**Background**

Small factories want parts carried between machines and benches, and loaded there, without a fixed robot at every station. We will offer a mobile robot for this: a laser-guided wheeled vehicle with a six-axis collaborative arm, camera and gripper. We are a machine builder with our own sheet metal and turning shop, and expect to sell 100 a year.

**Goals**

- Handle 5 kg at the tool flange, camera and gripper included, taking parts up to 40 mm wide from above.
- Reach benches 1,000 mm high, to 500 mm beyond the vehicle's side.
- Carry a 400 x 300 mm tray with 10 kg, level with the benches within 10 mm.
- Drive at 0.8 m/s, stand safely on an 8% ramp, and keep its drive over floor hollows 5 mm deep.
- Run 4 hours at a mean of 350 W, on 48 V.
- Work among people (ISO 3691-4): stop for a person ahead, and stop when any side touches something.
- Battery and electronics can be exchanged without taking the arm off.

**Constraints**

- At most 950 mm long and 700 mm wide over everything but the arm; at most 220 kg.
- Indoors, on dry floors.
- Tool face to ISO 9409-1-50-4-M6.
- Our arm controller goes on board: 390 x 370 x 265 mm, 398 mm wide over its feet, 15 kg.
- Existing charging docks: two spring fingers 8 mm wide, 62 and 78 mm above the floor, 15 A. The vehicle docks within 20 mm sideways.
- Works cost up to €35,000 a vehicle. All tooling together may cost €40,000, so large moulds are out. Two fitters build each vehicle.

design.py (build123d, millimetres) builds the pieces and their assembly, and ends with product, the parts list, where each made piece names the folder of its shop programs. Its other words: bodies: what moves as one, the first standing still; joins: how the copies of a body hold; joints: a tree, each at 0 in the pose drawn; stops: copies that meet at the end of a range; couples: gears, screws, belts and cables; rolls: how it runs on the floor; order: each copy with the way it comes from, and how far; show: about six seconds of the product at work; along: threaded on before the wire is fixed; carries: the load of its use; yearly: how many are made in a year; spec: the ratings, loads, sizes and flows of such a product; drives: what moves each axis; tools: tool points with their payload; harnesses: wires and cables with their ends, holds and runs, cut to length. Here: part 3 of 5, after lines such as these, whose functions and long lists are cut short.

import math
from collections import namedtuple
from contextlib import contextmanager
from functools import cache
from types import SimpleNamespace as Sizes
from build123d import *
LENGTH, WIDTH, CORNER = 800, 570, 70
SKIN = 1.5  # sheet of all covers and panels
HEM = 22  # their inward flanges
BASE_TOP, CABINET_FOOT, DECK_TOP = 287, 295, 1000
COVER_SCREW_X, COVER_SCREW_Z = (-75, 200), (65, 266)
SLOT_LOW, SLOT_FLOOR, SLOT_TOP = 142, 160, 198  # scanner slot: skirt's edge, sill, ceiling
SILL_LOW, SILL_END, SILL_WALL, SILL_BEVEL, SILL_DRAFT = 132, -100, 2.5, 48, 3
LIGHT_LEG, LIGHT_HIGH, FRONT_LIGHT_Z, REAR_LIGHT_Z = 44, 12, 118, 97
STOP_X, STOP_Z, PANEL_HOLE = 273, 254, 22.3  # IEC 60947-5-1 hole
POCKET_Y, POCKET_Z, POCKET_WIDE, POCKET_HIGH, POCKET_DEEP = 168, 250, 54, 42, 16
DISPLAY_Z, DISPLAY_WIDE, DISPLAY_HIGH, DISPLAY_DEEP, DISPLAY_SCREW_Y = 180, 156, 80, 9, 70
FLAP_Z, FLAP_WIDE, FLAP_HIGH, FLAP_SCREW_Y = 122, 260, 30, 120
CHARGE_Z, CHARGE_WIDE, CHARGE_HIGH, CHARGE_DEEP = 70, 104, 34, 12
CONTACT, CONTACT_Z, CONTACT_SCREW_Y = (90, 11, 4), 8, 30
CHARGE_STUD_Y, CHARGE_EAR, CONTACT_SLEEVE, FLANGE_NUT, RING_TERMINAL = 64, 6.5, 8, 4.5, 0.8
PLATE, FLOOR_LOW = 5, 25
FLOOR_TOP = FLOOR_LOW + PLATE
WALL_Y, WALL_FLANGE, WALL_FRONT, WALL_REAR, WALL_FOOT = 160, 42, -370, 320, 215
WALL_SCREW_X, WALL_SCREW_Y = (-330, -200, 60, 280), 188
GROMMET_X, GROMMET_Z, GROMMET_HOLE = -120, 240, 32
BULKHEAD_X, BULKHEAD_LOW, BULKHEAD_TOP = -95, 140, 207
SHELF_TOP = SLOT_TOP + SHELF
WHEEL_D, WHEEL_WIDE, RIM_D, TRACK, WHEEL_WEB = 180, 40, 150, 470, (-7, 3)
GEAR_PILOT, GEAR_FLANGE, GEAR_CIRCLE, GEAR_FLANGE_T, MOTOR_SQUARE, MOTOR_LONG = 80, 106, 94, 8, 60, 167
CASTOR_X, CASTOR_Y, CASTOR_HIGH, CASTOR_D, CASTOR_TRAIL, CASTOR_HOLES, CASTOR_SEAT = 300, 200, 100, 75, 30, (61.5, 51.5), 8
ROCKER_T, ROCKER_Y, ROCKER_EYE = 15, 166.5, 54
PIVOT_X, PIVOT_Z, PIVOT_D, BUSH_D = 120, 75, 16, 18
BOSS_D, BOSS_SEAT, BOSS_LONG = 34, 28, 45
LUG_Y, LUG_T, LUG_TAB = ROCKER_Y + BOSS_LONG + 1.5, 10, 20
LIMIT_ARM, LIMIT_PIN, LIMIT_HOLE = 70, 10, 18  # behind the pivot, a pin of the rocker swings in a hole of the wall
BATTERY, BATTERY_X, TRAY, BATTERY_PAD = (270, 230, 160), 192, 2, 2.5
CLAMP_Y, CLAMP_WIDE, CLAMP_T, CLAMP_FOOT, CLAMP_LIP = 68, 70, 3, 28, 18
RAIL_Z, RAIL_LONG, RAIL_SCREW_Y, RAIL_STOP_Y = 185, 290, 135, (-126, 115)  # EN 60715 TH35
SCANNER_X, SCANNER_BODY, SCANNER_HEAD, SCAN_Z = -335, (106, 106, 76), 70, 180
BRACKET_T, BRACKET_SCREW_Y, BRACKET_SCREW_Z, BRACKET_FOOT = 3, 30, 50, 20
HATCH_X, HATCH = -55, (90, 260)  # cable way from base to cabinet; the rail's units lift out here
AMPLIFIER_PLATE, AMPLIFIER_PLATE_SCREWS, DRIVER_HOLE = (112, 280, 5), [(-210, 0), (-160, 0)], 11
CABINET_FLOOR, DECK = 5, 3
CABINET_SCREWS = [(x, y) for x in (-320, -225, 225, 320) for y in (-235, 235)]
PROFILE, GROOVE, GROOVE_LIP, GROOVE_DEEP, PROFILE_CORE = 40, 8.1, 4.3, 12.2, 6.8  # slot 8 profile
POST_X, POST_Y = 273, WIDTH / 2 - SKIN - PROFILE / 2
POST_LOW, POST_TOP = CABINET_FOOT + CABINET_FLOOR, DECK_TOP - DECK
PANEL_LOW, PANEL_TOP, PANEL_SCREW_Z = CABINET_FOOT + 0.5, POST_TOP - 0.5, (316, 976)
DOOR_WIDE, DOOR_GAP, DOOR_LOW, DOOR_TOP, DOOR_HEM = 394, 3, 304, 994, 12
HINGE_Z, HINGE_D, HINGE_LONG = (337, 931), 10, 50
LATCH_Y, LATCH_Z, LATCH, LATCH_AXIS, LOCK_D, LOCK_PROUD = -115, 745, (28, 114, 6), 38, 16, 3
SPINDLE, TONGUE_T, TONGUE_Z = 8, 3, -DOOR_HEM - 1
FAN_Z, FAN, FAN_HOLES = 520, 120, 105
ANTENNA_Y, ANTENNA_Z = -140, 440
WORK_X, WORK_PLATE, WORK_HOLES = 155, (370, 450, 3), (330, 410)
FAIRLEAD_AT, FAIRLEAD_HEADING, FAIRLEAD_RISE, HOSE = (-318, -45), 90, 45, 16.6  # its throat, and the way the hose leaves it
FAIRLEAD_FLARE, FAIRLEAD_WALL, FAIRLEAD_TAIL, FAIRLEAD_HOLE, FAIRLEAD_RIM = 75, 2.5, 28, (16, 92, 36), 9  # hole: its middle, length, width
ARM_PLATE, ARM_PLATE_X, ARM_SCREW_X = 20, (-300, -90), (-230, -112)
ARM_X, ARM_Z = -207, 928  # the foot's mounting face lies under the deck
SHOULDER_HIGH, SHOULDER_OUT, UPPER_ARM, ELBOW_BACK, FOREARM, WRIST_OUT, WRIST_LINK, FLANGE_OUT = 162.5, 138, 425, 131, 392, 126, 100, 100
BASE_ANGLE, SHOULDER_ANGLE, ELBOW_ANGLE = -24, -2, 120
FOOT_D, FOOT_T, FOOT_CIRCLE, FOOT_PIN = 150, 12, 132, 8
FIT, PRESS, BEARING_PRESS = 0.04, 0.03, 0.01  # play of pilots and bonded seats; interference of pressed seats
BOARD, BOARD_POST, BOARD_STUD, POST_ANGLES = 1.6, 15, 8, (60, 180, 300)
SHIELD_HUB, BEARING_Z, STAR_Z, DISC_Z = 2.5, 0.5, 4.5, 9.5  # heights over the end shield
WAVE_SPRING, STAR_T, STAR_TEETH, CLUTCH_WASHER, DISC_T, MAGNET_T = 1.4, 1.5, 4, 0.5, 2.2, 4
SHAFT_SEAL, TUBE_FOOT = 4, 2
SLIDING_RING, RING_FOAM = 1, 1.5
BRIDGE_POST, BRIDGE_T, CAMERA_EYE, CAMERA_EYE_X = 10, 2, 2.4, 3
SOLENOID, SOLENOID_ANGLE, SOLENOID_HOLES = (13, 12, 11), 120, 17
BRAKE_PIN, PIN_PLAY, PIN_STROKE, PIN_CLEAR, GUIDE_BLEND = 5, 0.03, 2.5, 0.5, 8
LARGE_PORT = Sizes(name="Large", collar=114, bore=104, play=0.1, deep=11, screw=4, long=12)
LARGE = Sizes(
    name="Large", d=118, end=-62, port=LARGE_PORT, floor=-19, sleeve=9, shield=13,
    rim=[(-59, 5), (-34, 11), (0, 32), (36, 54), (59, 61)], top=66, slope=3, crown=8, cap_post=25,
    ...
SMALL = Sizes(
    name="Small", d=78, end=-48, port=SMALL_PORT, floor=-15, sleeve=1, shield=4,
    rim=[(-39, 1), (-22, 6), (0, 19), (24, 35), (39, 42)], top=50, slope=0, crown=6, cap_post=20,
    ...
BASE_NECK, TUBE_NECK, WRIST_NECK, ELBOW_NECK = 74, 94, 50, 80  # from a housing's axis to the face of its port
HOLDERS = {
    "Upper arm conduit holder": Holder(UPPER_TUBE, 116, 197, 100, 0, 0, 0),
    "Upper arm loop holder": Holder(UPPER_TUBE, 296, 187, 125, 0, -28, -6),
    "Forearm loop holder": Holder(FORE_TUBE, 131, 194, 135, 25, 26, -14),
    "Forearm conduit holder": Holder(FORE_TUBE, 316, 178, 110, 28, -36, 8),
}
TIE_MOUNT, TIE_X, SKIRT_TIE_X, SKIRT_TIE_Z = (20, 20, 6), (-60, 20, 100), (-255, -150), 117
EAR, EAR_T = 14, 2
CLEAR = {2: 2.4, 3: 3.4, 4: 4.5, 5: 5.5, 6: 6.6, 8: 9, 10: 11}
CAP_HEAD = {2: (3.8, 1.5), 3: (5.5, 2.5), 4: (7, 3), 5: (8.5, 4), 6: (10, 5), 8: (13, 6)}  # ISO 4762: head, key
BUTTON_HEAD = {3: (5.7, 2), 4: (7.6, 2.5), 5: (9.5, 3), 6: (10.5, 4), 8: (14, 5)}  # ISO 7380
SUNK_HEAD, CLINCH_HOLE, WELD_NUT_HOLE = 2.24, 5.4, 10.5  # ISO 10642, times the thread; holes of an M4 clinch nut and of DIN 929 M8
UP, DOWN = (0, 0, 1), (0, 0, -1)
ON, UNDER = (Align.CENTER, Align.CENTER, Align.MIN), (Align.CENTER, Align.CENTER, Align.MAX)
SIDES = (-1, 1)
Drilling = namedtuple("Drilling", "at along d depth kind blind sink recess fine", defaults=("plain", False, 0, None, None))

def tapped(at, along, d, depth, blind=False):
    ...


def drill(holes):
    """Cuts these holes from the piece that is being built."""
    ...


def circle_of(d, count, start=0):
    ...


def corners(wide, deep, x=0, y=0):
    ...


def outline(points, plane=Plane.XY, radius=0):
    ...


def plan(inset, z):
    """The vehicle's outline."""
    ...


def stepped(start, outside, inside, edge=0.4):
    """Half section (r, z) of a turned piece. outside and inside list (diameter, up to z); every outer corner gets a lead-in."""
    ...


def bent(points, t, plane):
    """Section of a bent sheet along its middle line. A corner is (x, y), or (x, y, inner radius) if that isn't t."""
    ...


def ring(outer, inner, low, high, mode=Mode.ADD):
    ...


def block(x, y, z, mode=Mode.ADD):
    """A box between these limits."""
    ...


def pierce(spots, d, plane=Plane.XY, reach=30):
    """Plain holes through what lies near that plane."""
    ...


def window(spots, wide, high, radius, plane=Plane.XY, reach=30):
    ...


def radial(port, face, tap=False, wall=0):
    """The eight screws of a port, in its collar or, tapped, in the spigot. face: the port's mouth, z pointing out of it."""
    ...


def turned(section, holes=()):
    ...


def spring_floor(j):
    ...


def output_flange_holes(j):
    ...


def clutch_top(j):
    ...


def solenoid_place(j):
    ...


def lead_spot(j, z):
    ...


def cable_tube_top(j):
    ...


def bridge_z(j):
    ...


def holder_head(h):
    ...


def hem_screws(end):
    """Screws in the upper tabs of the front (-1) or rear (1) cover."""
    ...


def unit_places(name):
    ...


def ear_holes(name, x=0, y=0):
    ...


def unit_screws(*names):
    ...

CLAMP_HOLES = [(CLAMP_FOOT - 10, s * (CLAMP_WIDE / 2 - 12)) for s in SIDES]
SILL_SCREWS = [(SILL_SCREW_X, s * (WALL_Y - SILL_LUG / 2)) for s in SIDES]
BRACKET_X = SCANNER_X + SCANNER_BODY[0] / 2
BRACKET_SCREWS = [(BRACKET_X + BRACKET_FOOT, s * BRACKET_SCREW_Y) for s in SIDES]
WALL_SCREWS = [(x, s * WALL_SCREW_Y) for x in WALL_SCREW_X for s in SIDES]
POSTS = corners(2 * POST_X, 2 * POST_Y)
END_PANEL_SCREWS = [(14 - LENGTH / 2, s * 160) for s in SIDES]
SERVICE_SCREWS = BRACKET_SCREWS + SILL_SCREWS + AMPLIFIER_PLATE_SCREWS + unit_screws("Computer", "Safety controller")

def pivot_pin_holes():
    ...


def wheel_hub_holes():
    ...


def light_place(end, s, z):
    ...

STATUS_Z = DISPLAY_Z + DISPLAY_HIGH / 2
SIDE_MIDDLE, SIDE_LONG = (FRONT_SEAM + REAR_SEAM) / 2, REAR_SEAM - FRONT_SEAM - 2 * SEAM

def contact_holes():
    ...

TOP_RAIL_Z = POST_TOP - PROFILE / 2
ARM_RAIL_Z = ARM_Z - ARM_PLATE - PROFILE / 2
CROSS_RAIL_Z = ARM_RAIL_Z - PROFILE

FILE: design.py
LONG_RAIL, CROSS_RAIL = 2 * POST_X - PROFILE, 2 * POST_Y - PROFILE
ARM_SCREWS = [(x, s * POST_Y) for x in ARM_SCREW_X for s in SIDES]
DECK_RAIL_SCREWS = [(0, s * POST_Y) for s in SIDES]
WORK_SCREWS = corners(*WORK_HOLES, WORK_X)
RAIL_THREAD, POST_THREAD, KEY_HOLE = 23, 13.5, 7
CATCH_X, CATCH_Y, CATCH_Z, CATCH_HOLES = LENGTH / 2 - SKIN - 7, -70, LATCH_Z - 7, 38  # beside the handle
CATCH_BRACKET, CATCH_BRACKET_T = 52, 3
CATCH_BOLTS = [(CATCH_Y + s * 13, CROSS_RAIL_Z) for s in SIDES]
CATCH_SCREWS = [(CATCH_X, CATCH_Y + s * CATCH_HOLES / 2) for s in SIDES]


def cabinet_floor_holes():
    return [tapped((x, y, POST_LOW), DOWN, 4, CABINET_FLOOR) for x, y in unit_screws("Arm controller", "Radio") + END_PANEL_SCREWS]


def make_cabinet_floor():
    top = Plane.XY.offset(POST_LOW)
    with BuildPart() as floor:
        extrude(plan(SKIN + 0.5, CABINET_FOOT), CABINET_FLOOR)
        window([(HATCH_X, 0)], *HATCH, 15, top)
        pierce(POSTS, CLEAR[8], top)
        pierce(CABINET_SCREWS, CLEAR[6] + 0.4, top)
        pierce(hem_screws(-1) + hem_screws(1) + SERVICE_SCREWS, DRIVER_HOLE, top)  # these come out with the cabinet in place
        drill(cabinet_floor_holes())
    return floor.part


def profile_section():
    """Outline of the frame's profile, and its four corner hollows."""
    half, lip, floor = PROFILE / 2, PROFILE / 2 - GROOVE_LIP, PROFILE / 2 - GROOVE_DEEP
    flank = [(half, half - 1.5), (half, GROOVE / 2), (lip, GROOVE / 2), (lip, 10), (lip - 3.5, 10), (floor, 5.6)]
    side = [(x, -y) for x, y in flank] + flank[::-1]
    hollow = [(12.5, 12.5), (17.5, 12.5), (17.5, 17.5), (12.5, 17.5)]
    turns = [lambda x, y: (x, y), lambda x, y: (-y, x), lambda x, y: (-x, -y), lambda x, y: (y, -x)]
    return [turn(*p) for turn in turns for p in side], [[turn(*p) for p in hollow] for turn in turns]


def end_threads(long, deep=RAIL_THREAD):
    return [tapped((0, 0, 0), UP, 8, deep), tapped((0, 0, long), DOWN, 8, deep)]


def post_holes():
    """A key reaches the rails' screws, whose heads lie in the post's slots, through the cross holes."""
    along = [Drilling((PROFILE / 2, 0, z - POST_LOW), (-1, 0, 0), KEY_HOLE, PROFILE - 10) for z in (ARM_RAIL_Z, TOP_RAIL_Z)]
    return [*along, Drilling((0, PROFILE / 2, CROSS_RAIL_Z - POST_LOW), (0, -1, 0), KEY_HOLE, PROFILE - 10), *end_threads(POST_TOP - POST_LOW, POST_THREAD)]


def make_profile(long, holes=()):
    shape, hollows = profile_section()
    with BuildPart() as profile:
        with BuildSketch():
            Polygon(*shape, align=None)
            for hollow in hollows:
                Polygon(*hollow, align=None, mode=Mode.SUBTRACT)
            Circle(PROFILE_CORE / 2, mode=Mode.SUBTRACT)
        extrude(amount=long)
        for hole in holes or end_threads(long):
            drill([hole])
    return profile.part


def arm_plate_holes():
    return [*[tapped((ARM_X + x, y, ARM_Z), DOWN, 8, ARM_PLATE) for x, y in circle_of(FOOT_CIRCLE, 4, 45)],
            *[Drilling((ARM_X + x, y, ARM_Z), DOWN, FOOT_PIN, 10, "ream", True) for x, y in circle_of(FOOT_CIRCLE, 2, 90)],
            *[Drilling((x, y, ARM_Z), DOWN, CLEAR[8], ARM_PLATE) for x, y in ARM_SCREWS]]


def make_arm_plate():
    (front, rear), post, y = ARM_PLATE_X, PROFILE / 2 - POST_X + 2, POST_Y + PROFILE / 2 - 2
    with BuildPart() as plate:
        extrude(outline([(front, -110), (post, -y + 45), (post, -y), (rear, -y), (rear, y), (post, y), (post, y - 45), (front, 110)], Plane.XY.offset(ARM_Z), 6), -ARM_PLATE)
        pierce([(ARM_X, 0)], 60, Plane.XY.offset(ARM_Z))
        drill(arm_plate_holes())
    return plate.part


def make_deck():
    top = Plane.XY.offset(DECK_TOP)
    with BuildPart() as deck:
        extrude(plan(0, POST_TOP), DECK)
        for spots, d in (([(ARM_X, 0)], LARGE_PORT.collar + 4), (POSTS + DECK_RAIL_SCREWS, CLEAR[8] + 0.5), (END_PANEL_SCREWS, CLEAR[4] + 0.7)):
            pierce(spots, d, top)
        pierce(WORK_SCREWS, CLINCH_HOLE, top)
        extrude(FAIRLEAD * fairlead_hole(), -DECK, mode=Mode.SUBTRACT)
    return deck.part


def make_work_plate():
    with BuildPart() as plate:
        with BuildSketch():
            RectangleRounded(*WORK_PLATE[:2], 20)
        extrude(amount=WORK_PLATE[2])
        pierce(corners(*WORK_HOLES), CLEAR[4] + 0.3)
    return plate.part


def make_foot_collar():
    r = LARGE_PORT.collar / 2 + 0.5
    return turned([(r + 9, 0), (r + 13, 0), (r + 12, 6), (r + 3, 13), (r, 13), (r, 10.5), (r + 2, 10.5), (r + 9, 5)])


def make_side_panel():
    """The one on the -y side; it wraps round both corners and turns in beside the door and the end panel."""
    x, y, jamb, r = (LENGTH - SKIN) / 2, (SKIN - WIDTH) / 2, -DOOR_WIDE / 2 - DOOR_GAP - SKIN / 2, CORNER - SKIN
    inner = LENGTH / 2 - DOOR_HEM
    with BuildPart() as panel:
        extrude(bent([(-inner, jamb), (-x, jamb), (-x, y, r), (x, y, r), (x, jamb), (inner, jamb)], SKIN, Plane.XY.offset(PANEL_LOW)), PANEL_TOP - PANEL_LOW)
        block((-LENGTH, LENGTH), (jamb - 2 * SKIN, 0), (CABINET_FOOT, POST_LOW + 1), Mode.SUBTRACT)  # the jambs end above the floor
        pierce([(s * POST_X, z) for s in SIDES for z in PANEL_SCREW_Z], CLEAR[6] + 0.6, Plane.XZ.offset(-y))
    return panel.part


def make_door():
    x, y = (LENGTH - SKIN) / 2, (DOOR_WIDE - SKIN) / 2
    with BuildPart() as door:
        extrude(bent([(LENGTH / 2 - DOOR_HEM, -y), (x, -y), (x, y), (LENGTH / 2 - DOOR_HEM, y)], SKIN, Plane.XY.offset(DOOR_LOW)), DOOR_TOP - DOOR_LOW)
        window([(LATCH_Y, LATCH_Z)], LATCH[0] - 5.6, LATCH[1] - 7.6, 1, Plane.YZ.offset(x))
    return door.part


def make_end_panel():
    x, low, top = (SKIN - LENGTH) / 2, POST_LOW + SKIN / 2, POST_TOP - SKIN / 2
    face = Plane.YZ.offset(x)
    with BuildPart() as panel:
        extrude(bent([(HEM - LENGTH / 2, low), (x, low), (x, top), (HEM - LENGTH / 2, top)], SKIN, Plane.XZ), DOOR_WIDE / 2, both=True)
        window([(0, z + 10 * k) for z in (FAN_Z, FAN_Z + 280) for k in range(-4, 5)], 90, 5, 2, face)  # air in and out
        pierce(corners(FAN_HOLES, FAN_HOLES, 0, FAN_Z), CLEAR[4], face)
        pierce([(ANTENNA_Y, ANTENNA_Z)], PANEL_HOLE, face)
        pierce(END_PANEL_SCREWS, CLEAR[4] + 0.7, Plane.XY.offset(low))
        pierce(hem_screws(-1), DRIVER_HOLE, Plane.XY.offset(low))  # over the front cover's screws
        pierce(END_PANEL_SCREWS, CLINCH_HOLE, Plane.XY.offset(top))
    return panel.part


def make_hinge_half(pin):
    """Weld-on lift-off hinge; each half has a web that lies on its sheet."""
    way = -1 if pin else 1
    with BuildPart() as half:
        Cylinder(HINGE_D / 2, HINGE_LONG / 2, align=UNDER if pin else ON)
        fillet(half.faces().sort_by(Axis.Z)[0 if pin else -1].edges(), 3)
        block((-HINGE_D / 2 - 1, -2), (-way * 2, -way * 10), (way * 1, way * (HINGE_LONG / 2 - 3)))
        Cylinder(3 if pin else 3.05, 16 if pin else 17, align=ON, mode=Mode.ADD if pin else Mode.SUBTRACT)
    return half.part


def make_latch():
    wide, high, proud = LATCH
    with BuildPart() as latch:
        with BuildSketch():
            RectangleRounded(wide, high, 5)
        extrude(amount=proud - 3)
        Box(wide - 6, high - 8, -TONGUE_Z - 0.4, align=UNDER)
        block((2.3 - wide / 2, wide / 2 - 2.3), (-30, 30), (-SKIN - 2, -SKIN))  # snaps behind the door
        pierce([(0, LATCH_AXIS)], 12.1)
    return latch.part


def make_latch_handle():
    """Swing handle with its lock barrel and keyway, and its spindle, which ends in a square."""
    with BuildPart() as handle:
        with BuildSketch(Plane.XY.offset(LATCH[2] - 2.9)):
            RectangleRounded(LATCH[0] - 10, LATCH[1] - 14, 6)
        extrude(amount=3)
        with Locations((0, LATCH_AXIS, TONGUE_Z)):
            Cylinder(6, LATCH[2] - 1 - TONGUE_Z, align=ON)
            Box(SPINDLE, SPINDLE, TONGUE_T - 0.3, align=UNDER)
        pierce([(0, LATCH_AXIS)], 6, Plane.XY.offset(TONGUE_Z), 9)
        with Locations((0, LATCH_AXIS, LATCH[2])):
            Cylinder(LOCK_D / 2, LOCK_PROUD, align=ON)
            Box(1.5, 8, 2 * LOCK_PROUD, mode=Mode.SUBTRACT)
    return handle.part


def make_latch_tongue():
    """It hooks behind the side panel's jamb."""
    with BuildPart() as tongue:
        reach = DOOR_WIDE / 2 + DOOR_GAP + LATCH_Y + 8
        extrude(outline([(-reach, -10), (10, -10), (10, 10), (-reach, 10)], radius=6), -TONGUE_T)
        Box(SPINDLE + 0.3, SPINDLE + 0.3, 3 * TONGUE_T, mode=Mode.SUBTRACT)
    return tongue.part


def make_door_catch():
    with BuildPart() as catch:
        Box(14, 28, 14, align=ON)
        Box(14, CATCH_HOLES + 10, 3, align=ON)
        pierce([(0, s * CATCH_HOLES / 2) for s in SIDES], CLEAR[4])
    return catch.part


def catch_bracket_holes():
    return [tapped((x, y, CATCH_Z), DOWN, 4, CATCH_BRACKET_T) for x, y in CATCH_SCREWS]


def make_catch_bracket():
    """It hangs from the rear cross rail."""
    t = CATCH_BRACKET_T
    x, z = POST_X + (PROFILE + t) / 2, CATCH_Z - t / 2
    with BuildPart() as bracket:
        extrude(bent([(x, CROSS_RAIL_Z + 18), (x, z), (CATCH_X + 6, z)], t, Plane.XZ.offset(-CATCH_Y)), CATCH_BRACKET / 2, both=True)
        pierce(CATCH_BOLTS, CLEAR[6], Plane.YZ.offset(x))
        drill(catch_bracket_holes())
    return bracket.part


def make_fan():
    with BuildPart() as fan:
        with BuildSketch():
            RectangleRounded(FAN, FAN, 6)
            Circle(FAN / 2 - 3, mode=Mode.SUBTRACT)
            Circle(22)
            with PolarLocations(FAN / 3, 4):
                Rectangle(FAN / 3 - 2, 4)
        extrude(amount=25)
        for d in range(56, FAN - 6, 12):
            ring(d, d - 3, 23, 25)  # finger guard
        pierce(corners(FAN_HOLES, FAN_HOLES), 4, reach=12)
    return fan.part


def make_antenna():
    with BuildPart() as antenna:
        revolve(outline(stepped(-16, [(22, 0), (54, 10)], [(0, 10)], 0), Plane.XZ), Axis.Z)
        fillet(antenna.faces().sort_by(Axis.Z)[-1].edges(), 6)
    return antenna.part


FAIRLEAD = Pos(*FAIRLEAD_AT, DECK_TOP) * Rot(0, 0, FAIRLEAD_HEADING)
THROAT_Z = FAIRLEAD_WALL - FAIRLEAD_FLARE + (FAIRLEAD_FLARE + HOSE / 2) * math.cos(math.radians(FAIRLEAD_RISE)) + 0.2
THROAT = Pos(0, 0, THROAT_Z) * Rot(0, 90 - FAIRLEAD_RISE, 0)
HOSE_GRIP = FAIRLEAD * THROAT * Pos(0, 0, 8 - FAIRLEAD_TAIL)


def fairlead_hole(grown=0):
    middle, long, wide = FAIRLEAD_HOLE
    with BuildSketch() as sketch:
        with Locations((middle, 0)):
            SlotOverall(long + 2 * grown, wide + 2 * grown)
    return sketch.sketch


def make_fairlead():
    """A slanting bell mouth sunk into the deck. Its slit tail grips the hose, and its floor lays it down in a wide bend, 14 under the shoulder's sweep."""
    def bell(grown):
        r = HOSE / 2 + grown
        with BuildPart() as horn:
            with BuildSketch(Plane.YZ):
                with BuildLine():
                    flare = CenterArc((HOSE / 2 + FAIRLEAD_FLARE, 0), FAIRLEAD_FLARE - grown, 180, -FAIRLEAD_RISE)
                    Polyline(flare @ 1, (0, (flare @ 1).Y), (0, -FAIRLEAD_TAIL), (r, -FAIRLEAD_TAIL), (r, 0))
                make_face()
            revolve(axis=Axis.Z)
        return THROAT * horn.part

    with BuildPart() as fairlead:
        add(bell(FAIRLEAD_WALL))
        split(bisect_by=Plane.XY.offset(-DECK), keep=Keep.BOTTOM)
        extrude(fairlead_hole(-0.3), -DECK)
        extrude(fairlead_hole(FAIRLEAD_RIM), FAIRLEAD_WALL)
        chamfer(fairlead.faces().sort_by(Axis.Z)[-1].edges(), 1.2)
        add(bell(0), mode=Mode.SUBTRACT)
        with Locations(THROAT * Pos(0, 0, -FAIRLEAD_TAIL)):
            Box(2 * HOSE, 2, FAIRLEAD_TAIL - 4, align=ON, mode=Mode.SUBTRACT)
    return fairlead.part


def make_tie_mount():
    wide, long, high = TIE_MOUNT
    with BuildPart() as mount:
        Box(wide, long, 2, align=ON)
        Box(10, 6, high, align=ON)
        block((-3, 3), (-long, long), (2, high - 2), Mode.SUBTRACT)
    return mount.part


def make_grommet(hole, wall):
    return turned(stepped(-2, [(hole + 6, 0), (hole, wall), (hole + 6, wall + 2)], [(hole - 4, wall + 2)], 0.8))


# ================================================================ fasteners
def key_socket(size, top, deep):
    with BuildSketch(Plane.XY.offset(top)) as socket:
        RegularPolygon(size / 2, 6, major_radius=False)
    extrude(socket.sketch, -deep, mode=Mode.SUBTRACT)


def shank(d, long):
    return [(0, -long), (0.38 * d, -long), (d / 2, 0.12 * d - long)]


def make_cap_screw(d, long):
    head, key = CAP_HEAD[d]
    with BuildPart() as screw:
        revolve(outline([*shank(d, long), (d / 2, 0), (head / 2, 0), (head / 2, 0.9 * d), (head / 2 - 0.1 * d, d), (0, d)], Plane.XZ), Axis.Z)
        key_socket(key, d, 0.55 * d)
    return screw.part


def make_button_screw(d, long):
    head, key = BUTTON_HEAD[d]
    with BuildPart() as screw:
        with BuildSketch(Plane.XZ):
            with BuildLine():
                Polyline((0.22 * head, 0.55 * d), (0, 0.55 * d), *shank(d, long), (d / 2, 0), (head / 2, 0), (head / 2, 0.08 * d))
                RadiusArc((head / 2, 0.08 * d), (0.22 * head, 0.55 * d), -0.4 * head)
            make_face()
        revolve(axis=Axis.Z)
        key_socket(key, 0.55 * d, 0.33 * d)
    return screw.part


def make_sunk_screw(d, long):
    r = SUNK_HEAD * d / 2
    with BuildPart() as screw:
        revolve(outline([*shank(d, long), (d / 2, d / 2 - r), (r, 0), (0, 0)], Plane.XZ), Axis.Z)
        key_socket(BUTTON_HEAD[d][1], 0, 0.44 * d)
    return screw.part


def make_tapping_screw():
    with BuildPart() as screw:
        revolve(outline([*shank(2.9, 9.5), (1.45, 0), (2.8, 0), (2.8, 1.4), (1.8, 2.3), (0, 2.3)], Plane.XZ), Axis.Z)
        for turn in (0, 90):
            with Locations(Pos(0, 0, 2.3) * Rot(0, 0, turn)):
                Box(3, 0.7, 2.6, mode=Mode.SUBTRACT)
    return screw.part


def make_nut(d, flats, high):
    with BuildPart() as nut:
        with BuildSketch():
            RegularPolygon(flats / 2, 6, major_radius=False)
            Circle(d / 2, mode=Mode.SUBTRACT)
        extrude(amount=high)
    return nut.part


def make_flange_nut():
    with BuildPart() as nut:
        add(make_nut(4, 7, FLANGE_NUT))
        ring(11, 4, 0, 1)
    return nut.part


def make_clinch_stud():
    return turned(stepped(0, [(4, 12)], [(0, 12)], 0))


def make_hexagon_bolt():
    with BuildPart() as bolt:
        revolve(outline([*shank(8, 30), (4, 0), (0, 0)], Plane.XZ), Axis.Z)
        with BuildSketch():
            RegularPolygon(6.5, 6, major_radius=False)
        extrude(amount=5.3)
    return bolt.part


def make_weld_nut():
    with BuildPart() as nut:
        add(make_nut(8, 14, 5.6))
        ring(WELD_NUT_HOLE - 0.1, 8, -0.9, 0)
    return nut.part


def make_clinch_nut():
    return turned(stepped(-0.9, [(CLINCH_HOLE, 0), (7.9, 2)], [(4, 2)], 0))


def make_slot_nut(d):
    with BuildPart() as nut:
        half = [(3.9, 1.2), (3.9, 0), (6.75, 0), (6.75, -4), (4.3, -6.4)]
        extrude(outline(half + [(-y, z) for y, z in half[::-1]], Plane.YZ), 11, both=True)
        pierce([(0, 0)], d)
    return nut.part


def make_standoff(long, stud=6):
    with BuildPart() as standoff:
        with BuildSketch():
            RegularPolygon(2.75, 6, major_radius=False, rotation=30)
        extrude(amount=long)
        Cylinder(1.5, stud, align=UNDER)
        pierce([(0, 0)], 3, Plane.XY.offset(long), min(6, long - 1))
    return standoff.part


def make_dowel(d, long):
    return turned(stepped(0, [(d, long)], [(0, long)], 0.6))


# ================================================================ where each copy stands, what it moves with, and when it goes in
places, bodies, joins, joints, couples, drives, stops, order = {}, {"base": []}, [], [], [], [], [], []
benches = [order]


def xyz(v):
    return [round(c, 4) + 0 for c in v]


def spot(frame, *at):
    return xyz((frame * Pos(*at)).position if at else frame.position)


def way(frame, direction=UP):
    return [round(c, 7) + 0 for c in (frame * Pos(*direction)).position - frame.position]


def facing(origin, z, x=None):
    return Location(Plane(origin=origin, x_dir=x, z_dir=z))


def copy(piece, body, place):
    places.setdefault(piece, []).append(place)
    bodies.setdefault(body, []).append(name := f"{piece}-{len(places[piece])}")
    return name


def step(names, source, travel=150, **more):
    """source: the way it comes from, a list of moves outward from its place, or how it is laid in place."""
    how = {"in_place": source} if isinstance(source, str) else {"path": source} if isinstance(source[0], (list, tuple)) else {"from": source, "travel": travel}
    benches[-1].append({"put": names, **how, **more})
    return names


def put(piece, body, place=Location(), source=None, travel=150, to=(), by=None):
    name = step([copy(piece, body, place)], source or way(place), travel)[0]
    joins.extend([name, other, by] for other in ([to] if isinstance(to, str) else to))
    return name


def fasten(piece, body, spots, travel=40):
    """Screws, nuts and pins, each along its own axis."""
    by_way = {}
    for place in spots:
        by_way.setdefault(tuple(way(place)), []).append(copy(piece, body, place))
    return [name for source, names in by_way.items() for name in step(names, source, travel)]


def heads(frame, holes):
    return [frame * facing(Vector(h.at) + Vector(h.along) * (h.recess[1] if h.recess else 0), -Vector(h.along)) for h in holes]


def level(spots, z, frame=Location(), source=UP):
    return [frame * facing((x, y, z), source, (1, 0, 0)) for x, y in spots]


@contextmanager
def aside(name, source, travel=200, **more):
    """What is put within is built on a bench of its own, and goes in as one."""
    benches.append([])
    yield
    steps = benches.pop()
    benches[-1].append({"group": name, "steps": steps})
    step(["@" + name], source, travel, **more)


def joint(name, on, moves, frame, axis=UP, kind="hinge", **more):
    joints.append({"name": name, "type": kind, "on": on, "moves": moves, "at": spot(frame), "axis": way(frame, axis), **more})


AHEAD, BEHIND, FLIP = (-1, 0, 0), (1, 0, 0), Rot(180, 0, 0)
HAND = {-1: "left", 1: "right"}
wheels, ties = [], {}


def fit_tie(name, place, on):
    """The bundle runs along the mount's x."""
    ties[name] = {"tie": put("Tie mount", "base", place, travel=60, to=on, by="glue"), "at": spot(place, 0, 0, TIE_MOUNT[2] + 3.5), "along": way(place, BEHIND)}


def fit_castor(name, body, x, y):
    top = Pos(x, y, CASTOR_HIGH) * Rot(0, 0, 180)
    axle = top * facing((-CASTOR_TRAIL, 0, CASTOR_D / 2 - CASTOR_HIGH), (0, 1, 0))
    parts = step([copy("Castor plate", body, top), copy("Castor fork", name + " fork", top), copy("Castor wheel", name + " wheel", axle)], DOWN)
    for place in level(corners(*CASTOR_HOLES), -2.5, top, DOWN):
        put("Button screw M8x10, thread lock", body, place, [(0, 0, -14), (0, math.copysign(4, place.position.Y - y), 0), (0, 0, -CASTOR_HIGH)])
    joint(name + " swivel", body, name + " fork", top)
    joint(name + " wheel", name + " fork", name + " wheel", axle)
    wheels.append([name + " wheel", parts[2]])

def build_chassis():
    floor = put("Floor plate", "base")
    walls = [put(f"{HAND[s].title()} wall", "base", to=floor, by="weld", travel=300) for s in SIDES]  # MAG fillets, stitched
    put("Bulkhead", "base", to=walls, by="weld")
    put("Castor bridge", "base", Pos(-CASTOR_X, 0, CASTOR_HIGH), AHEAD, to=walls, by="weld")
    for (x, y), wall in zip(SILL_SCREWS, walls):
        put("Sill lug", "base", Pos(x, y, SLOT_FLOOR - SILL_WALL), AHEAD, to=wall, by="weld")
    put("Shelf", "base", source=AHEAD, travel=320, to=walls, by="weld")
    for s, wall in zip(SIDES, walls):
        for x in WALL_SCREW_X:
            put("Weld nut M8", "base", Pos(x, s * WALL_SCREW_Y, BASE_TOP - PLATE) * FLIP, travel=30, to=wall, by="weld")
        put("Pivot lug", "base", Pos(PIVOT_X, s * (LUG_Y + LUG_T / 2), PIVOT_Z), to=floor, by="weld")
        for x in COVER_SCREW_X:
            put("Cover post", "base", facing((x, s * WIDTH / 2, 0), UP, (-s, 0, 0)), (0, s, 0), to=[floor, wall], by="weld")


def build_running_gear(s):
    rocker, wheel, out = f"{HAND[s]} rocker", f"{HAND[s]} wheel", (0, s, 0)
    across = lambda x, y, z, sign=1: facing((x, s * y, z), (0, sign * s, 0), (1, 0, 0))
    with aside(rocker, [(0, 0, 62), (0, s * 35, 0), (520, 0, 0)]):
        arm = put("Rocker", rocker, facing((PIVOT_X, s * (ROCKER_Y + ROCKER_T / 2), PIVOT_Z), (0, -1, 0), (1, 0, 0)))
        put("Castor pad", rocker, Pos(CASTOR_X, s * CASTOR_Y, CASTOR_HIGH), DOWN, to=arm, by="weld")
        boss = put("Pivot boss", rocker, across(PIVOT_X, ROCKER_Y, PIVOT_Z), to=arm, by="weld")
        put("Pivot bush", rocker, across(PIVOT_X, ROCKER_Y + BOSS_LONG, PIVOT_Z), to=boss, by="press")
        put("Pivot bush", rocker, across(PIVOT_X, ROCKER_Y, PIVOT_Z, -1), to=boss, by="press")
    pin = facing((PIVOT_X, s * WALL_Y, PIVOT_Z), (0, -s, 0), UP)
    put("Pivot pin", "base", pin, travel=80)
    fasten("Button screw M5x8, thread lock", "base", heads(pin, pivot_pin_holes()))
    limit = put("Rocker stop pin", rocker, across(PIVOT_X + LIMIT_ARM, WALL_Y - 3, PIVOT_Z), travel=50, to=arm, by="press")
    seat = across(0, ROCKER_Y + ROCKER_T, WHEEL_D / 2)
    motor = step([copy("Wheel gearmotor", rocker, seat), copy("Wheel gearmotor output", wheel, seat)], out, 300)
    fasten("Cap screw M6x20, thread lock", rocker, level(circle_of(GEAR_CIRCLE, 6), GEAR_FLANGE_T, seat))
    middle = across(0, TRACK / 2, WHEEL_D / 2)
    with aside(wheel, [(0, s * 16, 0), (0, 0, 35), (35, 0, 0), (0, s * 100, 0)]):
        hub = put("Wheel hub", wheel, middle)
        wheels.append([wheel, put("Tyre", wheel, middle, to=hub, by="press")])
    fasten("Cap screw M6x20, thread lock", wheel, heads(middle, wheel_hub_holes()))
    swing = round(math.degrees((LIMIT_HOLE - LIMIT_PIN - FIT) / 2 / LIMIT_ARM), 2)
    joint(rocker, "base", rocker, across(PIVOT_X, ROCKER_Y + BOSS_LONG / 2, PIVOT_Z), range=[-swing, swing], holds_by="load")  # it follows an uneven floor
    stops.extend({"joint": rocker, "at": k * swing, "between": [limit, f"{HAND[s].title()} wall-1"]} for k in SIDES)
    joint(wheel, rocker, wheel, middle, (0, 0, -s))
    drives.append({"joint": wheel, "by": motor, "rated": 34, "peak": 90, "speed": 600, "brake": True})  # 1.27 N m through 30 to 1, at 90%
    fit_castor(f"rear {HAND[s]} castor", rocker, CASTOR_X, s * CASTOR_Y)
    fit_castor(f"front {HAND[s]} castor", "base", -CASTOR_X, s * CASTOR_Y)
    put("Wall grommet", "base", across(GROMMET_X, WALL_Y, GROMMET_Z), travel=30)
    for k, x in enumerate(TIE_X, 1):
        fit_tie(f"{HAND[s]} {k}", across(x, WALL_Y + PLATE, GROMMET_Z), f"{HAND[s].title()} wall-1")


def fit_units(name, source=UP, travel=150):
    for x, y, z in unit_places(name):
        put(name, "base", Pos(x, y, z), source, travel)
        fasten("Button screw M4x6", "base", level(ear_holes(name, x, y), z + EAR_T), 280)


def fit_battery_clamp(end):
    place = facing((BATTERY_X + end * BATTERY[0] / 2, CLAMP_Y, FLOOR_TOP + TRAY), UP, (end, 0, 0))
    with aside(f"{'rear' if end > 0 else 'front'} battery clamp", BEHIND, 360):
        put("Battery pad", "base", place, DOWN, 30, put("Battery clamp", "base", place), "glue")
    fasten("Button screw M5x10, thread lock", "base", level(CLAMP_HOLES, CLAMP_T, place))


def build_electrics():
    for s in SIDES:
        fit_tie(f"{HAND[s]} drop", facing((-68, s * WALL_Y, 165), (0, -s, 0), UP), f"{HAND[s].title()} wall-1")
    fit_tie("floor", Pos(-108, 0, FLOOR_TOP) * Rot(0, 0, 90), "Floor plate-1")
    with aside("amplifiers", AHEAD, 320):
        put("Amplifier plate", "base")
        fit_units("Amplifier")
    fasten("Button screw M5x10, thread lock", "base", level(AMPLIFIER_PLATE_SCREWS, FLOOR_TOP + AMPLIFIER_PLATE[2]), 280)
    rail = put("Mounting rail", "base", Pos(BULKHEAD_X + PLATE, 0, RAIL_Z))
    fasten("Button screw M4x6", "base", [facing((BULKHEAD_X + PLATE + 1, s * RAIL_SCREW_Y, RAIL_Z), BEHIND) for s in SIDES])
    for name in ("Converter", "Branch fuse block", "Fuse block", "Contactor"):
        for at in unit_places(name):
            put(name, "base", Pos(*at), BEHIND, 480, rail, "snap")
    for y in RAIL_STOP_Y:
        put("Rail end stop", "base", Pos(BULKHEAD_X + PLATE, y, RAIL_Z), BEHIND, 480, rail, "snap")
    fit_units("Computer", AHEAD, 260)
    fit_units("Safety controller", AHEAD, 260)
    fit_tie("display", facing((TIE_X[1], -WALL_Y, GROMMET_Z), (0, 1, 0), BEHIND), "Left wall-1")
    fit_tie("shelf", Pos(-135, 0, SHELF_TOP), "Shelf-1")
    put("Scanner sill", "base", source=AHEAD, travel=320)
    fasten("Button screw M4x8", "base", level(SILL_SCREWS, SLOT_FLOOR), 20)
    with aside("scanner", AHEAD):
        put("Laser scanner", "base", Pos(SCANNER_X, 0, SHELF_TOP))
        put("Scanner bracket", "base", Pos(BRACKET_X, 0, SHELF_TOP), BEHIND)
        fasten("Button screw M4x10", "base", [facing((BRACKET_X + BRACKET_T, s * BRACKET_SCREW_Y, SHELF_TOP + BRACKET_SCREW_Z), BEHIND) for s in SIDES])
    fasten("Button screw M4x8", "base", level(BRACKET_SCREWS, SHELF_TOP + BRACKET_T))
    put("Battery tray", "base", source=[(70, 0, 0), (0, 0, 2), (300, 0, 0)])
    fit_battery_clamp(-1)
    put("Battery", "base", Pos(BATTERY_X, 0, FLOOR_TOP + TRAY), BEHIND, 360)
    fit_battery_clamp(1)


def fit_contacts(cover):
    frame, studs, screws = rear(0, CHARGE_Z), [(s * CHARGE_STUD_Y, 0) for s in SIDES], corners(2 * CONTACT_SCREW_Y, 2 * CONTACT_Z)
    joins.extend([stud, cover, "press"] for stud in fasten("Clinch stud M4x12", "base", level(studs, 0, frame, DOWN)))
    with aside("charging contacts", AHEAD):
        put("Contact block", "base", frame)
        for s in SIDES:
            bar = rear(0, CHARGE_Z + s * CONTACT_Z)
            put("Charging contact", "base", bar)
            fasten("Countersunk screw M4x25", "base", heads(bar, contact_holes()))
        fasten("Contact sleeve", "base", level(screws, -CONTACT[2], frame, DOWN))
        fasten("Brass flange nut M4", "base", level(screws, -CHARGE_DEEP, frame, DOWN), 20)
        fasten("Lock nut M4", "base", level(screws[::3], -CHARGE_DEEP - FLANGE_NUT - RING_TERMINAL, frame, DOWN), 12)  # each ring terminal lies on a brass nut
    fasten("Lock nut M4", "base", level(studs, -CHARGE_EAR, frame, DOWN), 12)


def rear(y, z, out=0):
    return facing((LENGTH / 2 + out, y, z), BEHIND, (0, 1, 0))


def fit_lights(cover, end, z):
    for s in SIDES:
        place = light_place(end, s, z)
        inward = xyz(Vector(-end, -s).normalized())
        with aside(f"{'rear' if end > 0 else 'front'} {HAND[s]} light", inward, 60):
            carrier, outward = put("Light carrier", "base", place), xyz(-Vector(inward))
            put("Light strip", "base", place, outward, 90, carrier, "glue")
            put("Light lens", "base", place, outward, 90, [carrier, cover], "glue")


def clinch(sheet, spots):
    # Like all welds, these are set before the sheet is coated; listed in the order
    joins.extend([nut, sheet, "press"] for nut in fasten("Clinch nut M4", "base", spots, 10))


def fit_in_panel(piece, place, grip):
    put(piece, "base", place)
    put("Panel nut M22", "base", place * Pos(0, 0, -grip) * FLIP, travel=50)


def fit_seam_tabs(cover, end, heights):
    for s in SIDES:
        for z in heights:
            put("Seam tab", "base", facing((COVER_SCREW_X[end > 0], s * (WIDTH / 2 - SKIN), z), (0, -s, 0), (end, 0, 0)), travel=30, to=cover, by="weld")


def build_covers():
    """Each cover is wired on the bench, and plugs in behind the side covers."""
    with aside("front skirt", AHEAD, 340):
        skirt = put("Front skirt", "base")
        fit_seam_tabs(skirt, -1, COVER_SCREW_Z[:1])
        fit_lights(skirt, -1, FRONT_LIGHT_Z)
        fit_tie("skirt front", facing((SKIN - LENGTH / 2, 120, SKIRT_TIE_Z), BEHIND, (0, 1, 0)), skirt)
        for k, x in enumerate(SKIRT_TIE_X, 1):
            fit_tie(f"skirt side {k}", facing((x, WIDTH / 2 - SKIN, SKIRT_TIE_Z), (0, -1, 0), BEHIND), skirt)
        put("Front fender", "base", source=AHEAD, travel=340, to=skirt, by="glue")
    with aside("front cover", AHEAD, 340):
        cover = put("Front cover", "base")
        fit_seam_tabs(cover, -1, COVER_SCREW_Z[1:])
        clinch(cover, level(hem_screws(-1), BASE_TOP - SKIN, source=DOWN))
    with aside("rear cover", BEHIND, 250):
        cover = put("Rear cover", "base")
        fit_seam_tabs(cover, 1, COVER_SCREW_Z)
        fit_contacts(cover)
        clinch(cover, level(hem_screws(1), BASE_TOP - SKIN, source=DOWN) + [rear(s * FLAP_SCREW_Y, FLAP_Z, -SKIN) * FLIP for s in SIDES])
        fit_lights(cover, 1, REAR_LIGHT_Z)
        for s, piece in zip(SIDES, ("Key switch", "Start button")):
            put("Switch pocket", "base", rear(s * POCKET_Y, POCKET_Z), to=cover, by="glue")
            fit_in_panel(piece, rear(s * POCKET_Y, POCKET_Z, -POCKET_DEEP), 3)
            side = facing((STOP_X, s * WIDTH / 2, STOP_Z), (0, s, 0), BEHIND)
            put("Stop legend plate", "base", side)
            fit_in_panel("Emergency stop button", side * Pos(0, 0, 1), SKIN + 1)
            fit_tie(f"rear {HAND[s]}", facing((LENGTH / 2 - SKIN, s * 145, 160), AHEAD, UP), cover)
            fit_tie(f"rear top {HAND[s]}", facing((LENGTH / 2 - SKIN, s * 90, POCKET_Z), AHEAD, (0, 1, 0)), cover)
        with aside("display", BEHIND):
            housing = put("Display housing", "base", rear(0, DISPLAY_Z))
            put("Touch display", "base", rear(0, DISPLAY_Z, DISPLAY_DEEP), to=housing, by="glue")  # on its adhesive gasket
            put("Status strip", "base", rear(0, STATUS_Z, DISPLAY_DEEP / 2), UP, 30, housing, "glue")
            put("Status bar", "base", rear(0, STATUS_Z), UP, 30, housing, "glue")
        fasten("Tapping screw", "base", [rear(s * DISPLAY_SCREW_Y, DISPLAY_Z, -SKIN) * FLIP for s in SIDES])
        put("Service flap", "base", rear(0, FLAP_Z))
        fasten("Cover screw M4x6", "base", [rear(s * FLAP_SCREW_Y, FLAP_Z, SKIN) for s in SIDES])
        put("Rear fender", "base", source=BEHIND, travel=250, to=cover, by="glue")
    for s in SIDES:
        place = facing((SIDE_MIDDLE, s * WIDTH / 2, 0), UP, (-s, 0, 0))
        with aside(f"{HAND[s]} cover", (0, s, 0)):
            cover = put("Side cover", "base", place)
            fit_tie(f"{HAND[s]} cover", place * facing((0, SKIN, GROMMET_Z - 30), (0, 1, 0), UP), cover)
            put("Side fender", "base", place, (0, s, 0), to=cover, by="glue")
        fasten("Cover screw M4x8", "base", [facing((x, s * WIDTH / 2, z), (0, s, 0)) for x in COVER_SCREW_X for z in COVER_SCREW_Z])
    put("Top plate", "base")
    fasten("Countersunk screw M8x20, thread lock", "base", level(WALL_SCREWS, CABINET_FOOT))
    fasten("Countersunk screw M4x12", "base", level(hem_screws(-1) + hem_screws(1), CABINET_FOOT))


def slot_nuts(d, spots, source):
    """They slide in from the profile's end; spots lie on its face."""
    for place in spots:
        put(f"Slot nut M{d}", "base", place * Pos(0, 0, -GROOVE_LIP), source, 720)


def fit_rail(piece, middle, long, nuts=(), side_nuts=()):
    """Its end screws are started first; their heads slide down the posts' slots."""
    with aside(f"{piece.lower()} {len(places.get(piece, [])) + 1}", UP):
        put(piece, "base", middle * Pos(0, 0, -long / 2))
        slot_nuts(8, level(nuts, middle.position.Z + PROFILE / 2), way(middle))
        slot_nuts(6, side_nuts, way(middle))
        fasten("Button screw M8x25", "base", [middle * turn * Pos(0, 0, long / 2 + GROOVE_LIP) for turn in (Location(), FLIP)])


def fit_long_rails(z, screws):
    for s in SIDES:
        fit_rail("Long rail", facing((0, s * POST_Y, z), BEHIND, UP), LONG_RAIL, [p for p in screws if p[1] * s > 0])


def build_frame():
    put("Cabinet floor", "base")
    for x, y in POSTS:
        put("Frame post", "base", Pos(x, y, POST_LOW))
        fasten("Button screw M8x16", "base", level([(x, y)], CABINET_FOOT, source=DOWN))
        slot_nuts(6, [facing((x, y + math.copysign(PROFILE / 2, y), z), (0, y, 0), UP) for z in PANEL_SCREW_Z], UP)
    for end in SIDES:
        for_catch = [facing((POST_X + PROFILE / 2, y, z), BEHIND, (0, 1, 0)) for y, z in CATCH_BOLTS if end > 0]
        fit_rail("Cross rail", facing((end * POST_X, 0, CROSS_RAIL_Z), (0, 1, 0), UP), CROSS_RAIL, side_nuts=for_catch)
    fit_long_rails(ARM_RAIL_Z, ARM_SCREWS)


def panel_screws(s):
    fasten("Panel screw M6x12", "base", [facing((end * POST_X, s * WIDTH / 2, z), (0, s, 0)) for end in SIDES for z in PANEL_SCREW_Z])


def build_cabinet():
    with aside("cabinet frame", UP):
        build_frame()
    fasten("Button screw M6x12, thread lock", "base", level(CABINET_SCREWS, POST_LOW))
    fit_units("Arm controller", [(0, 0, 10), (450, 0, 0)])
    fit_units("Radio")
    fit_tie("cabinet", Pos(-135, -20, POST_LOW), "Cabinet floor-1")
    put("Catch bracket", "base", source=BEHIND)
    fasten("Button screw M6x14, thread lock", "base", [facing((POST_X + PROFILE / 2 + CATCH_BRACKET_T, y, z), BEHIND) for y, z in CATCH_BOLTS])
    catch = put("Door catch", "base", Pos(CATCH_X, CATCH_Y, CATCH_Z))
    fasten("Button screw M4x6", "base", level(CATCH_SCREWS, CATCH_Z + 3))
    plate, foot = put("Arm plate", "base"), Pos(ARM_X, 0, ARM_Z)
    fasten("Hexagon bolt M8x30, thread lock", "base", level(ARM_SCREWS, ARM_Z))  # a spanner reaches them under the top rails
    for name, at in (("riser", (ARM_X + 75, 0)), ("camera 1", (ARM_X + 75, -110)), ("camera 2", (ARM_X - 25, -155))):
        fit_tie(name, facing((*at, ARM_Z - ARM_PLATE), DOWN, BEHIND), plate)
    fit_long_rails(TOP_RAIL_Z, DECK_RAIL_SCREWS)
    joins.extend([pin, plate, "press"] for pin in fasten("Foot pin", "base", level(circle_of(FOOT_CIRCLE, 2, 90), -10, foot)))
    put("Arm foot", "base", foot)
    fasten("Cap screw M8x30", "base", level(circle_of(FOOT_CIRCLE, 4, 45), FOOT_T, foot))
    hinges = [Pos((LENGTH + HINGE_D) / 2 + 1, (DOOR_WIDE + DOOR_GAP) / 2, z) for z in HINGE_Z]
    with aside("hinge side", (0, 1, 0)):
        panel = put("Side panel", "base", Rot(0, 0, 180))
        for place in hinges:
            put("Hinge pin half", "base", place, BEHIND, to=panel, by="weld")
    panel_screws(1)
    with aside("door", [(0, 0, 20), (200, 0, 0)], turn={"at": spot(hinges[0]), "axis": UP, "angle": 90}):
        door, latch = put("Door", "door"), rear(LATCH_Y, LATCH_Z)
        for place in hinges:
            put("Hinge socket half", "door", place, BEHIND, to=door, by="weld")
        joins.append([step([copy("Door latch", "door", latch), copy("Latch handle", "latch", latch)], BEHIND)[0], door, "snap"])
        put("Latch tongue", "latch", latch * Pos(0, LATCH_AXIS, TONGUE_Z), AHEAD)
        fasten("Button screw M6x10, thread lock", "latch", level([(0, LATCH_AXIS)], TONGUE_Z - TONGUE_T, latch, DOWN))
    joint("door", "base", "door", hinges[0], range=[0, 180], after={"latch": 90}, holds_by="hand", lifts_off=True)
    joint("latch", "door", "latch", latch * Pos(0, LATCH_AXIS), range=[0, 90], holds_by=["Door latch-1", "Latch handle-1"])
    stops.append({"joint": "door", "at": 0, "between": [door, catch]})
    with aside("deck", UP):
        deck = put("Deck", "base")
        clinch(deck, level(WORK_SCREWS, POST_TOP, source=DOWN))
        fairlead = put("Deck fairlead", "base", FAIRLEAD, to=deck, by="glue")
        put("Fairlead band clamp", "base", HOSE_GRIP * Rot(0, 0, 180), way(HOSE_GRIP, DOWN), 30, fairlead, "clamp")
    fasten("Deck screw M8x12", "base", level(POSTS + DECK_RAIL_SCREWS, DECK_TOP))
    put("Work plate", "base", Pos(WORK_X, 0, DECK_TOP))
    fasten("Button screw M4x8", "base", level(WORK_SCREWS, DECK_TOP + WORK_PLATE[2]))
    put("Foot collar", "base", Pos(ARM_X, 0, DECK_TOP), to=deck, by="glue")


ANTENNA = facing((-LENGTH / 2, ANTENNA_Y, ANTENNA_Z), AHEAD)


def close_cabinet():
    with aside("end panel", AHEAD):
        clinch(put("End panel", "base"), level(END_PANEL_SCREWS, POST_TOP - SKIN, source=DOWN))
        fit_in_panel("Antenna", ANTENNA, SKIN)
        put("Cabinet fan", "base", facing((SKIN - LENGTH / 2, 0, FAN_Z), BEHIND, (0, 1, 0)))
        fasten("Button screw M4x10", "base", [facing((-LENGTH / 2, y, z), AHEAD) for y, z in corners(FAN_HOLES, FAN_HOLES, 0, FAN_Z)])
    fasten("Button screw M4x6", "base", level(END_PANEL_SCREWS, POST_LOW + SKIN))
    fasten("Button screw M4x10", "base", level(END_PANEL_SCREWS, DECK_TOP))
    put("Side panel", "base", source=(0, -1, 0))
    panel_screws(-1)


SHOULDER = Pos(ARM_X, 0, ARM_Z + SHOULDER_HIGH) * Rot(0, 0, BASE_ANGLE)
UPPER = SHOULDER * Pos(0, SHOULDER_OUT, 0) * Rot(0, SHOULDER_ANGLE, 0)
FORE = UPPER * Pos(0, -ELBOW_BACK, UPPER_ARM) * Rot(0, ELBOW_ANGLE, 0)
WRIST = FORE * Pos(0, WRIST_OUT, FOREARM) * Rot(0, -SHOULDER_ANGLE - ELBOW_ANGLE, 0)
TOOL = WRIST * Pos(WRIST_LINK, 0, -FLANGE_OUT)
ArmAxis = namedtuple("ArmAxis", "name j housing neck frame case output limit")  # limit: each way, of the bare joint; for the conduit's sake the arm controller holds the shoulder to 70 back and 90 forward
AXES = [
    ArmAxis("J1 base", LARGE, "Base housing", BASE_NECK, SHOULDER * facing((0, 0, 0), UP, (0, 1, 0)), "shoulder", "base", 360),
    ArmAxis("J2 shoulder", LARGE, "Arm housing", TUBE_NECK, UPPER * facing((0, 0, 0), (0, 1, 0), UP), "upper arm", "shoulder", 360),
    ArmAxis("J3 elbow", LARGE, "Arm housing", TUBE_NECK, UPPER * facing((0, 0, UPPER_ARM), (0, 1, 0), DOWN), "upper arm", "forearm", 160),
    ArmAxis("J4 wrist 1", SMALL, "Wrist housing", WRIST_NECK, FORE * facing((0, 0, FOREARM), (0, -1, 0), DOWN), "forearm", "wrist 1", 360),
    ArmAxis("J5 wrist 2", SMALL, "Wrist housing", WRIST_NECK, WRIST * facing((0, 0, 0), AHEAD, (0, -1, 0)), "wrist 1", "wrist 2", 360),
    ArmAxis("J6 wrist 3", SMALL, "Wrist housing", WRIST_NECK, WRIST * facing((WRIST_LINK, 0, 0), UP, AHEAD), "wrist 2", "tool", 360),
]
POSE = [BASE_ANGLE, SHOULDER_ANGLE, ELBOW_ANGLE, 360 - SHOULDER_ANGLE - ELBOW_ANGLE, 0, 0]


def build_joint(axis, angle, source):
    j, frame, case, output, rotor = axis.j, axis.frame, axis.case, axis.output, axis.name + " rotor"
    size, d, above, below = j.name + " ", j.port.screw, way(frame), way(frame, DOWN)
    carried = axis in AXES[:2]  # at base and shoulder the housing turns on its own output
    backward = carried or axis is AXES[3]
    clocked = frame * Rot(0, 0, -angle if backward else angle)
    at = lambda z: frame * Pos(0, 0, z)
    posts = lambda z: [at(z) * Rot(0, 0, a) * Pos(j.post_r, 0) for a in POST_ANGLES]

    def bearing(z, body, source):
        inner, outer = step([copy(size + "bearing inner ring", rotor, at(z)), copy(size + "bearing outer ring", body, at(z))], source)
        joins.append([inner, shaft, "press"])
        return outer

    with aside(axis.name, way(frame, source), 60):
        housing = put(axis.housing, case, frame)
        stator = put(size + "motor stator", case, frame, below, to=housing, by="glue")
        gear = step([copy(size + "flexspline", case, frame), copy(size + "circular spline", output, clocked), copy(size + "wave generator", rotor, frame)], below)
        fasten(f"Cap screw M{d}x{j.gear_screw}, thread lock", case, level(circle_of(j.gear_circle, j.gear_screws, 180 / j.gear_screws), j.gear_low, frame, DOWN), 60)
        put(size + "shaft seal", case, at(j.gear_back - SHAFT_SEAL), to=gear[0], by="press")
        with aside(rotor, above):
            shaft = put(size + "rotor shaft", rotor, frame, to=gear[2], by="press")
            magnets = put(size + "motor rotor", rotor, frame, to=shaft, by="glue")
        bearing(j.end - j.bearing[2], output, below)  # each is pressed on by its inner ring; its seat then slides over it
        fixed = bearing(j.shield + BEARING_Z - j.bearing[2], case, above)
        with aside(axis.name + " output", below):
            flange = put(size + "output flange", output, clocked)
            tube = put(size + "cable tube", output, frame, below, to=flange, by="press")
            put(size + "wave spring", output, at(spring_floor(j)))
        fasten(f"Cap screw M{d}x{j.ring_screw}, thread lock", output, heads(clocked, output_flange_holes(j)[:8]))
        with aside(axis.name + " end shield", above):
            shield = put(size + "end shield", case, frame, to=fixed, by="glue")  # retaining compound
            put(size + "lead bush", case, frame * Pos(*lead_spot(j, j.shield - j.bearing[2])), to=shield, by="glue")
            brake = frame * solenoid_place(j)
            solenoid = step([copy(size + "brake solenoid", case, brake), copy(size + "brake pin", axis.name + " brake pin", brake)], way(brake, BEHIND), 50)
            fasten("Cap screw M2x4, thread lock", case, level([(0, s * SOLENOID_HOLES / 2) for s in SIDES], 1.5, brake))
        fasten(f"Standoff M3x{BOARD_POST}", case, posts(j.shield), 80)
        put(size + "clutch spring", rotor, at(j.shield + BEARING_Z))
        washer = put(size + "clutch washer", rotor, at(j.shield + STAR_Z - CLUTCH_WASHER))
        star = put(size + "brake star", axis.name + " brake star", at(j.shield + STAR_Z) * Rot(0, 0, SOLENOID_ANGLE + 180 / STAR_TEETH))
        put(size + "clutch washer", rotor, at(j.shield + STAR_Z + STAR_T))
        put(size + "clutch circlip", rotor, at(clutch_top(j)), to=shaft, by="snap")
        put(size + "code disc", rotor, at(j.shield + DISC_Z), to=shaft, by="glue")
        put(size + "driver board", case, at(j.shield + BOARD_POST))
        on_board = posts(j.shield + BOARD_POST + BOARD)
        fasten(f"Standoff M3x{j.cap_post}", case, on_board[1:2], 60)
        fasten(f"Standoff M3x{BRIDGE_POST}", case, on_board[::2], 60)
        put(size + "output encoder ring", output, at(cable_tube_top(j) - MAGNET_T), to=tube, by="glue")  # flush with the tube's end
        put(size + "wire bridge", case, at(bridge_z(j)))
        fasten(size + "bridge standoff", case, posts(bridge_z(j) + BRIDGE_T)[::2], 60)
        put(size + "sliding ring", output, at(j.end - SLIDING_RING), below)
        put(size + "ring foam", output, at(j.end - SLIDING_RING - RING_FOAM), below)
    joint(axis.name, *((output, case) if carried else (case, output)), at(j.end), DOWN if axis is AXES[3] else UP, range=[-axis.limit - angle, axis.limit - angle])
    joint(rotor, case, rotor, frame)
    joint(axis.name + " clutch", rotor, axis.name + " brake star", at(j.shield + STAR_Z + STAR_T / 2), holds_by=[washer, star])
    joint(axis.name + " brake", case, axis.name + " brake pin", brake * Pos(0, 0, SOLENOID[2] / 2), AHEAD, "slide", range=[0, PIN_STROKE], holds_by=solenoid)
    couples.append({"follows": rotor, "drive": axis.name, "ratio": -101 if backward else 101, "between": [gear[2], gear[1]], "unit": True})
    # Rated is the reducer's largest mean torque; through 101 to 1 at 65% the motors give 125 and 16 N m without end
    drives.append({"joint": axis.name, "by": [stator, magnets], "rated": 108 if j is LARGE else 11, "peak": 150 if j is LARGE else 28, "speed": 180, "brake": True})


def close_port(port, mouth, body, collar):
    fasten(f"Countersunk screw M{port.screw}x{port.long}, thread lock", body, heads(mouth, radial(port, Plane.XY)), 14)
    put(f"{port.name} port band", body, mouth * Pos(0, 0, 0.3 - port.deep), "opened", to=collar, by="press")


def fit_holders(link, frame, tube):
    for piece, h in HOLDERS.items():
        if piece.startswith(link):
            place, body = frame * Pos(0, 0, h.at) * Rot(0, 0, h.turn), link.lower()
            holder = put(piece, body, place, way(place, BEHIND), 30)
            put(link + " band clamp", body, place, "opened", to=[tube, holder], by="clamp")
            put("Holder band clamp", body, place * holder_head(h), "opened", to=holder, by="clamp")
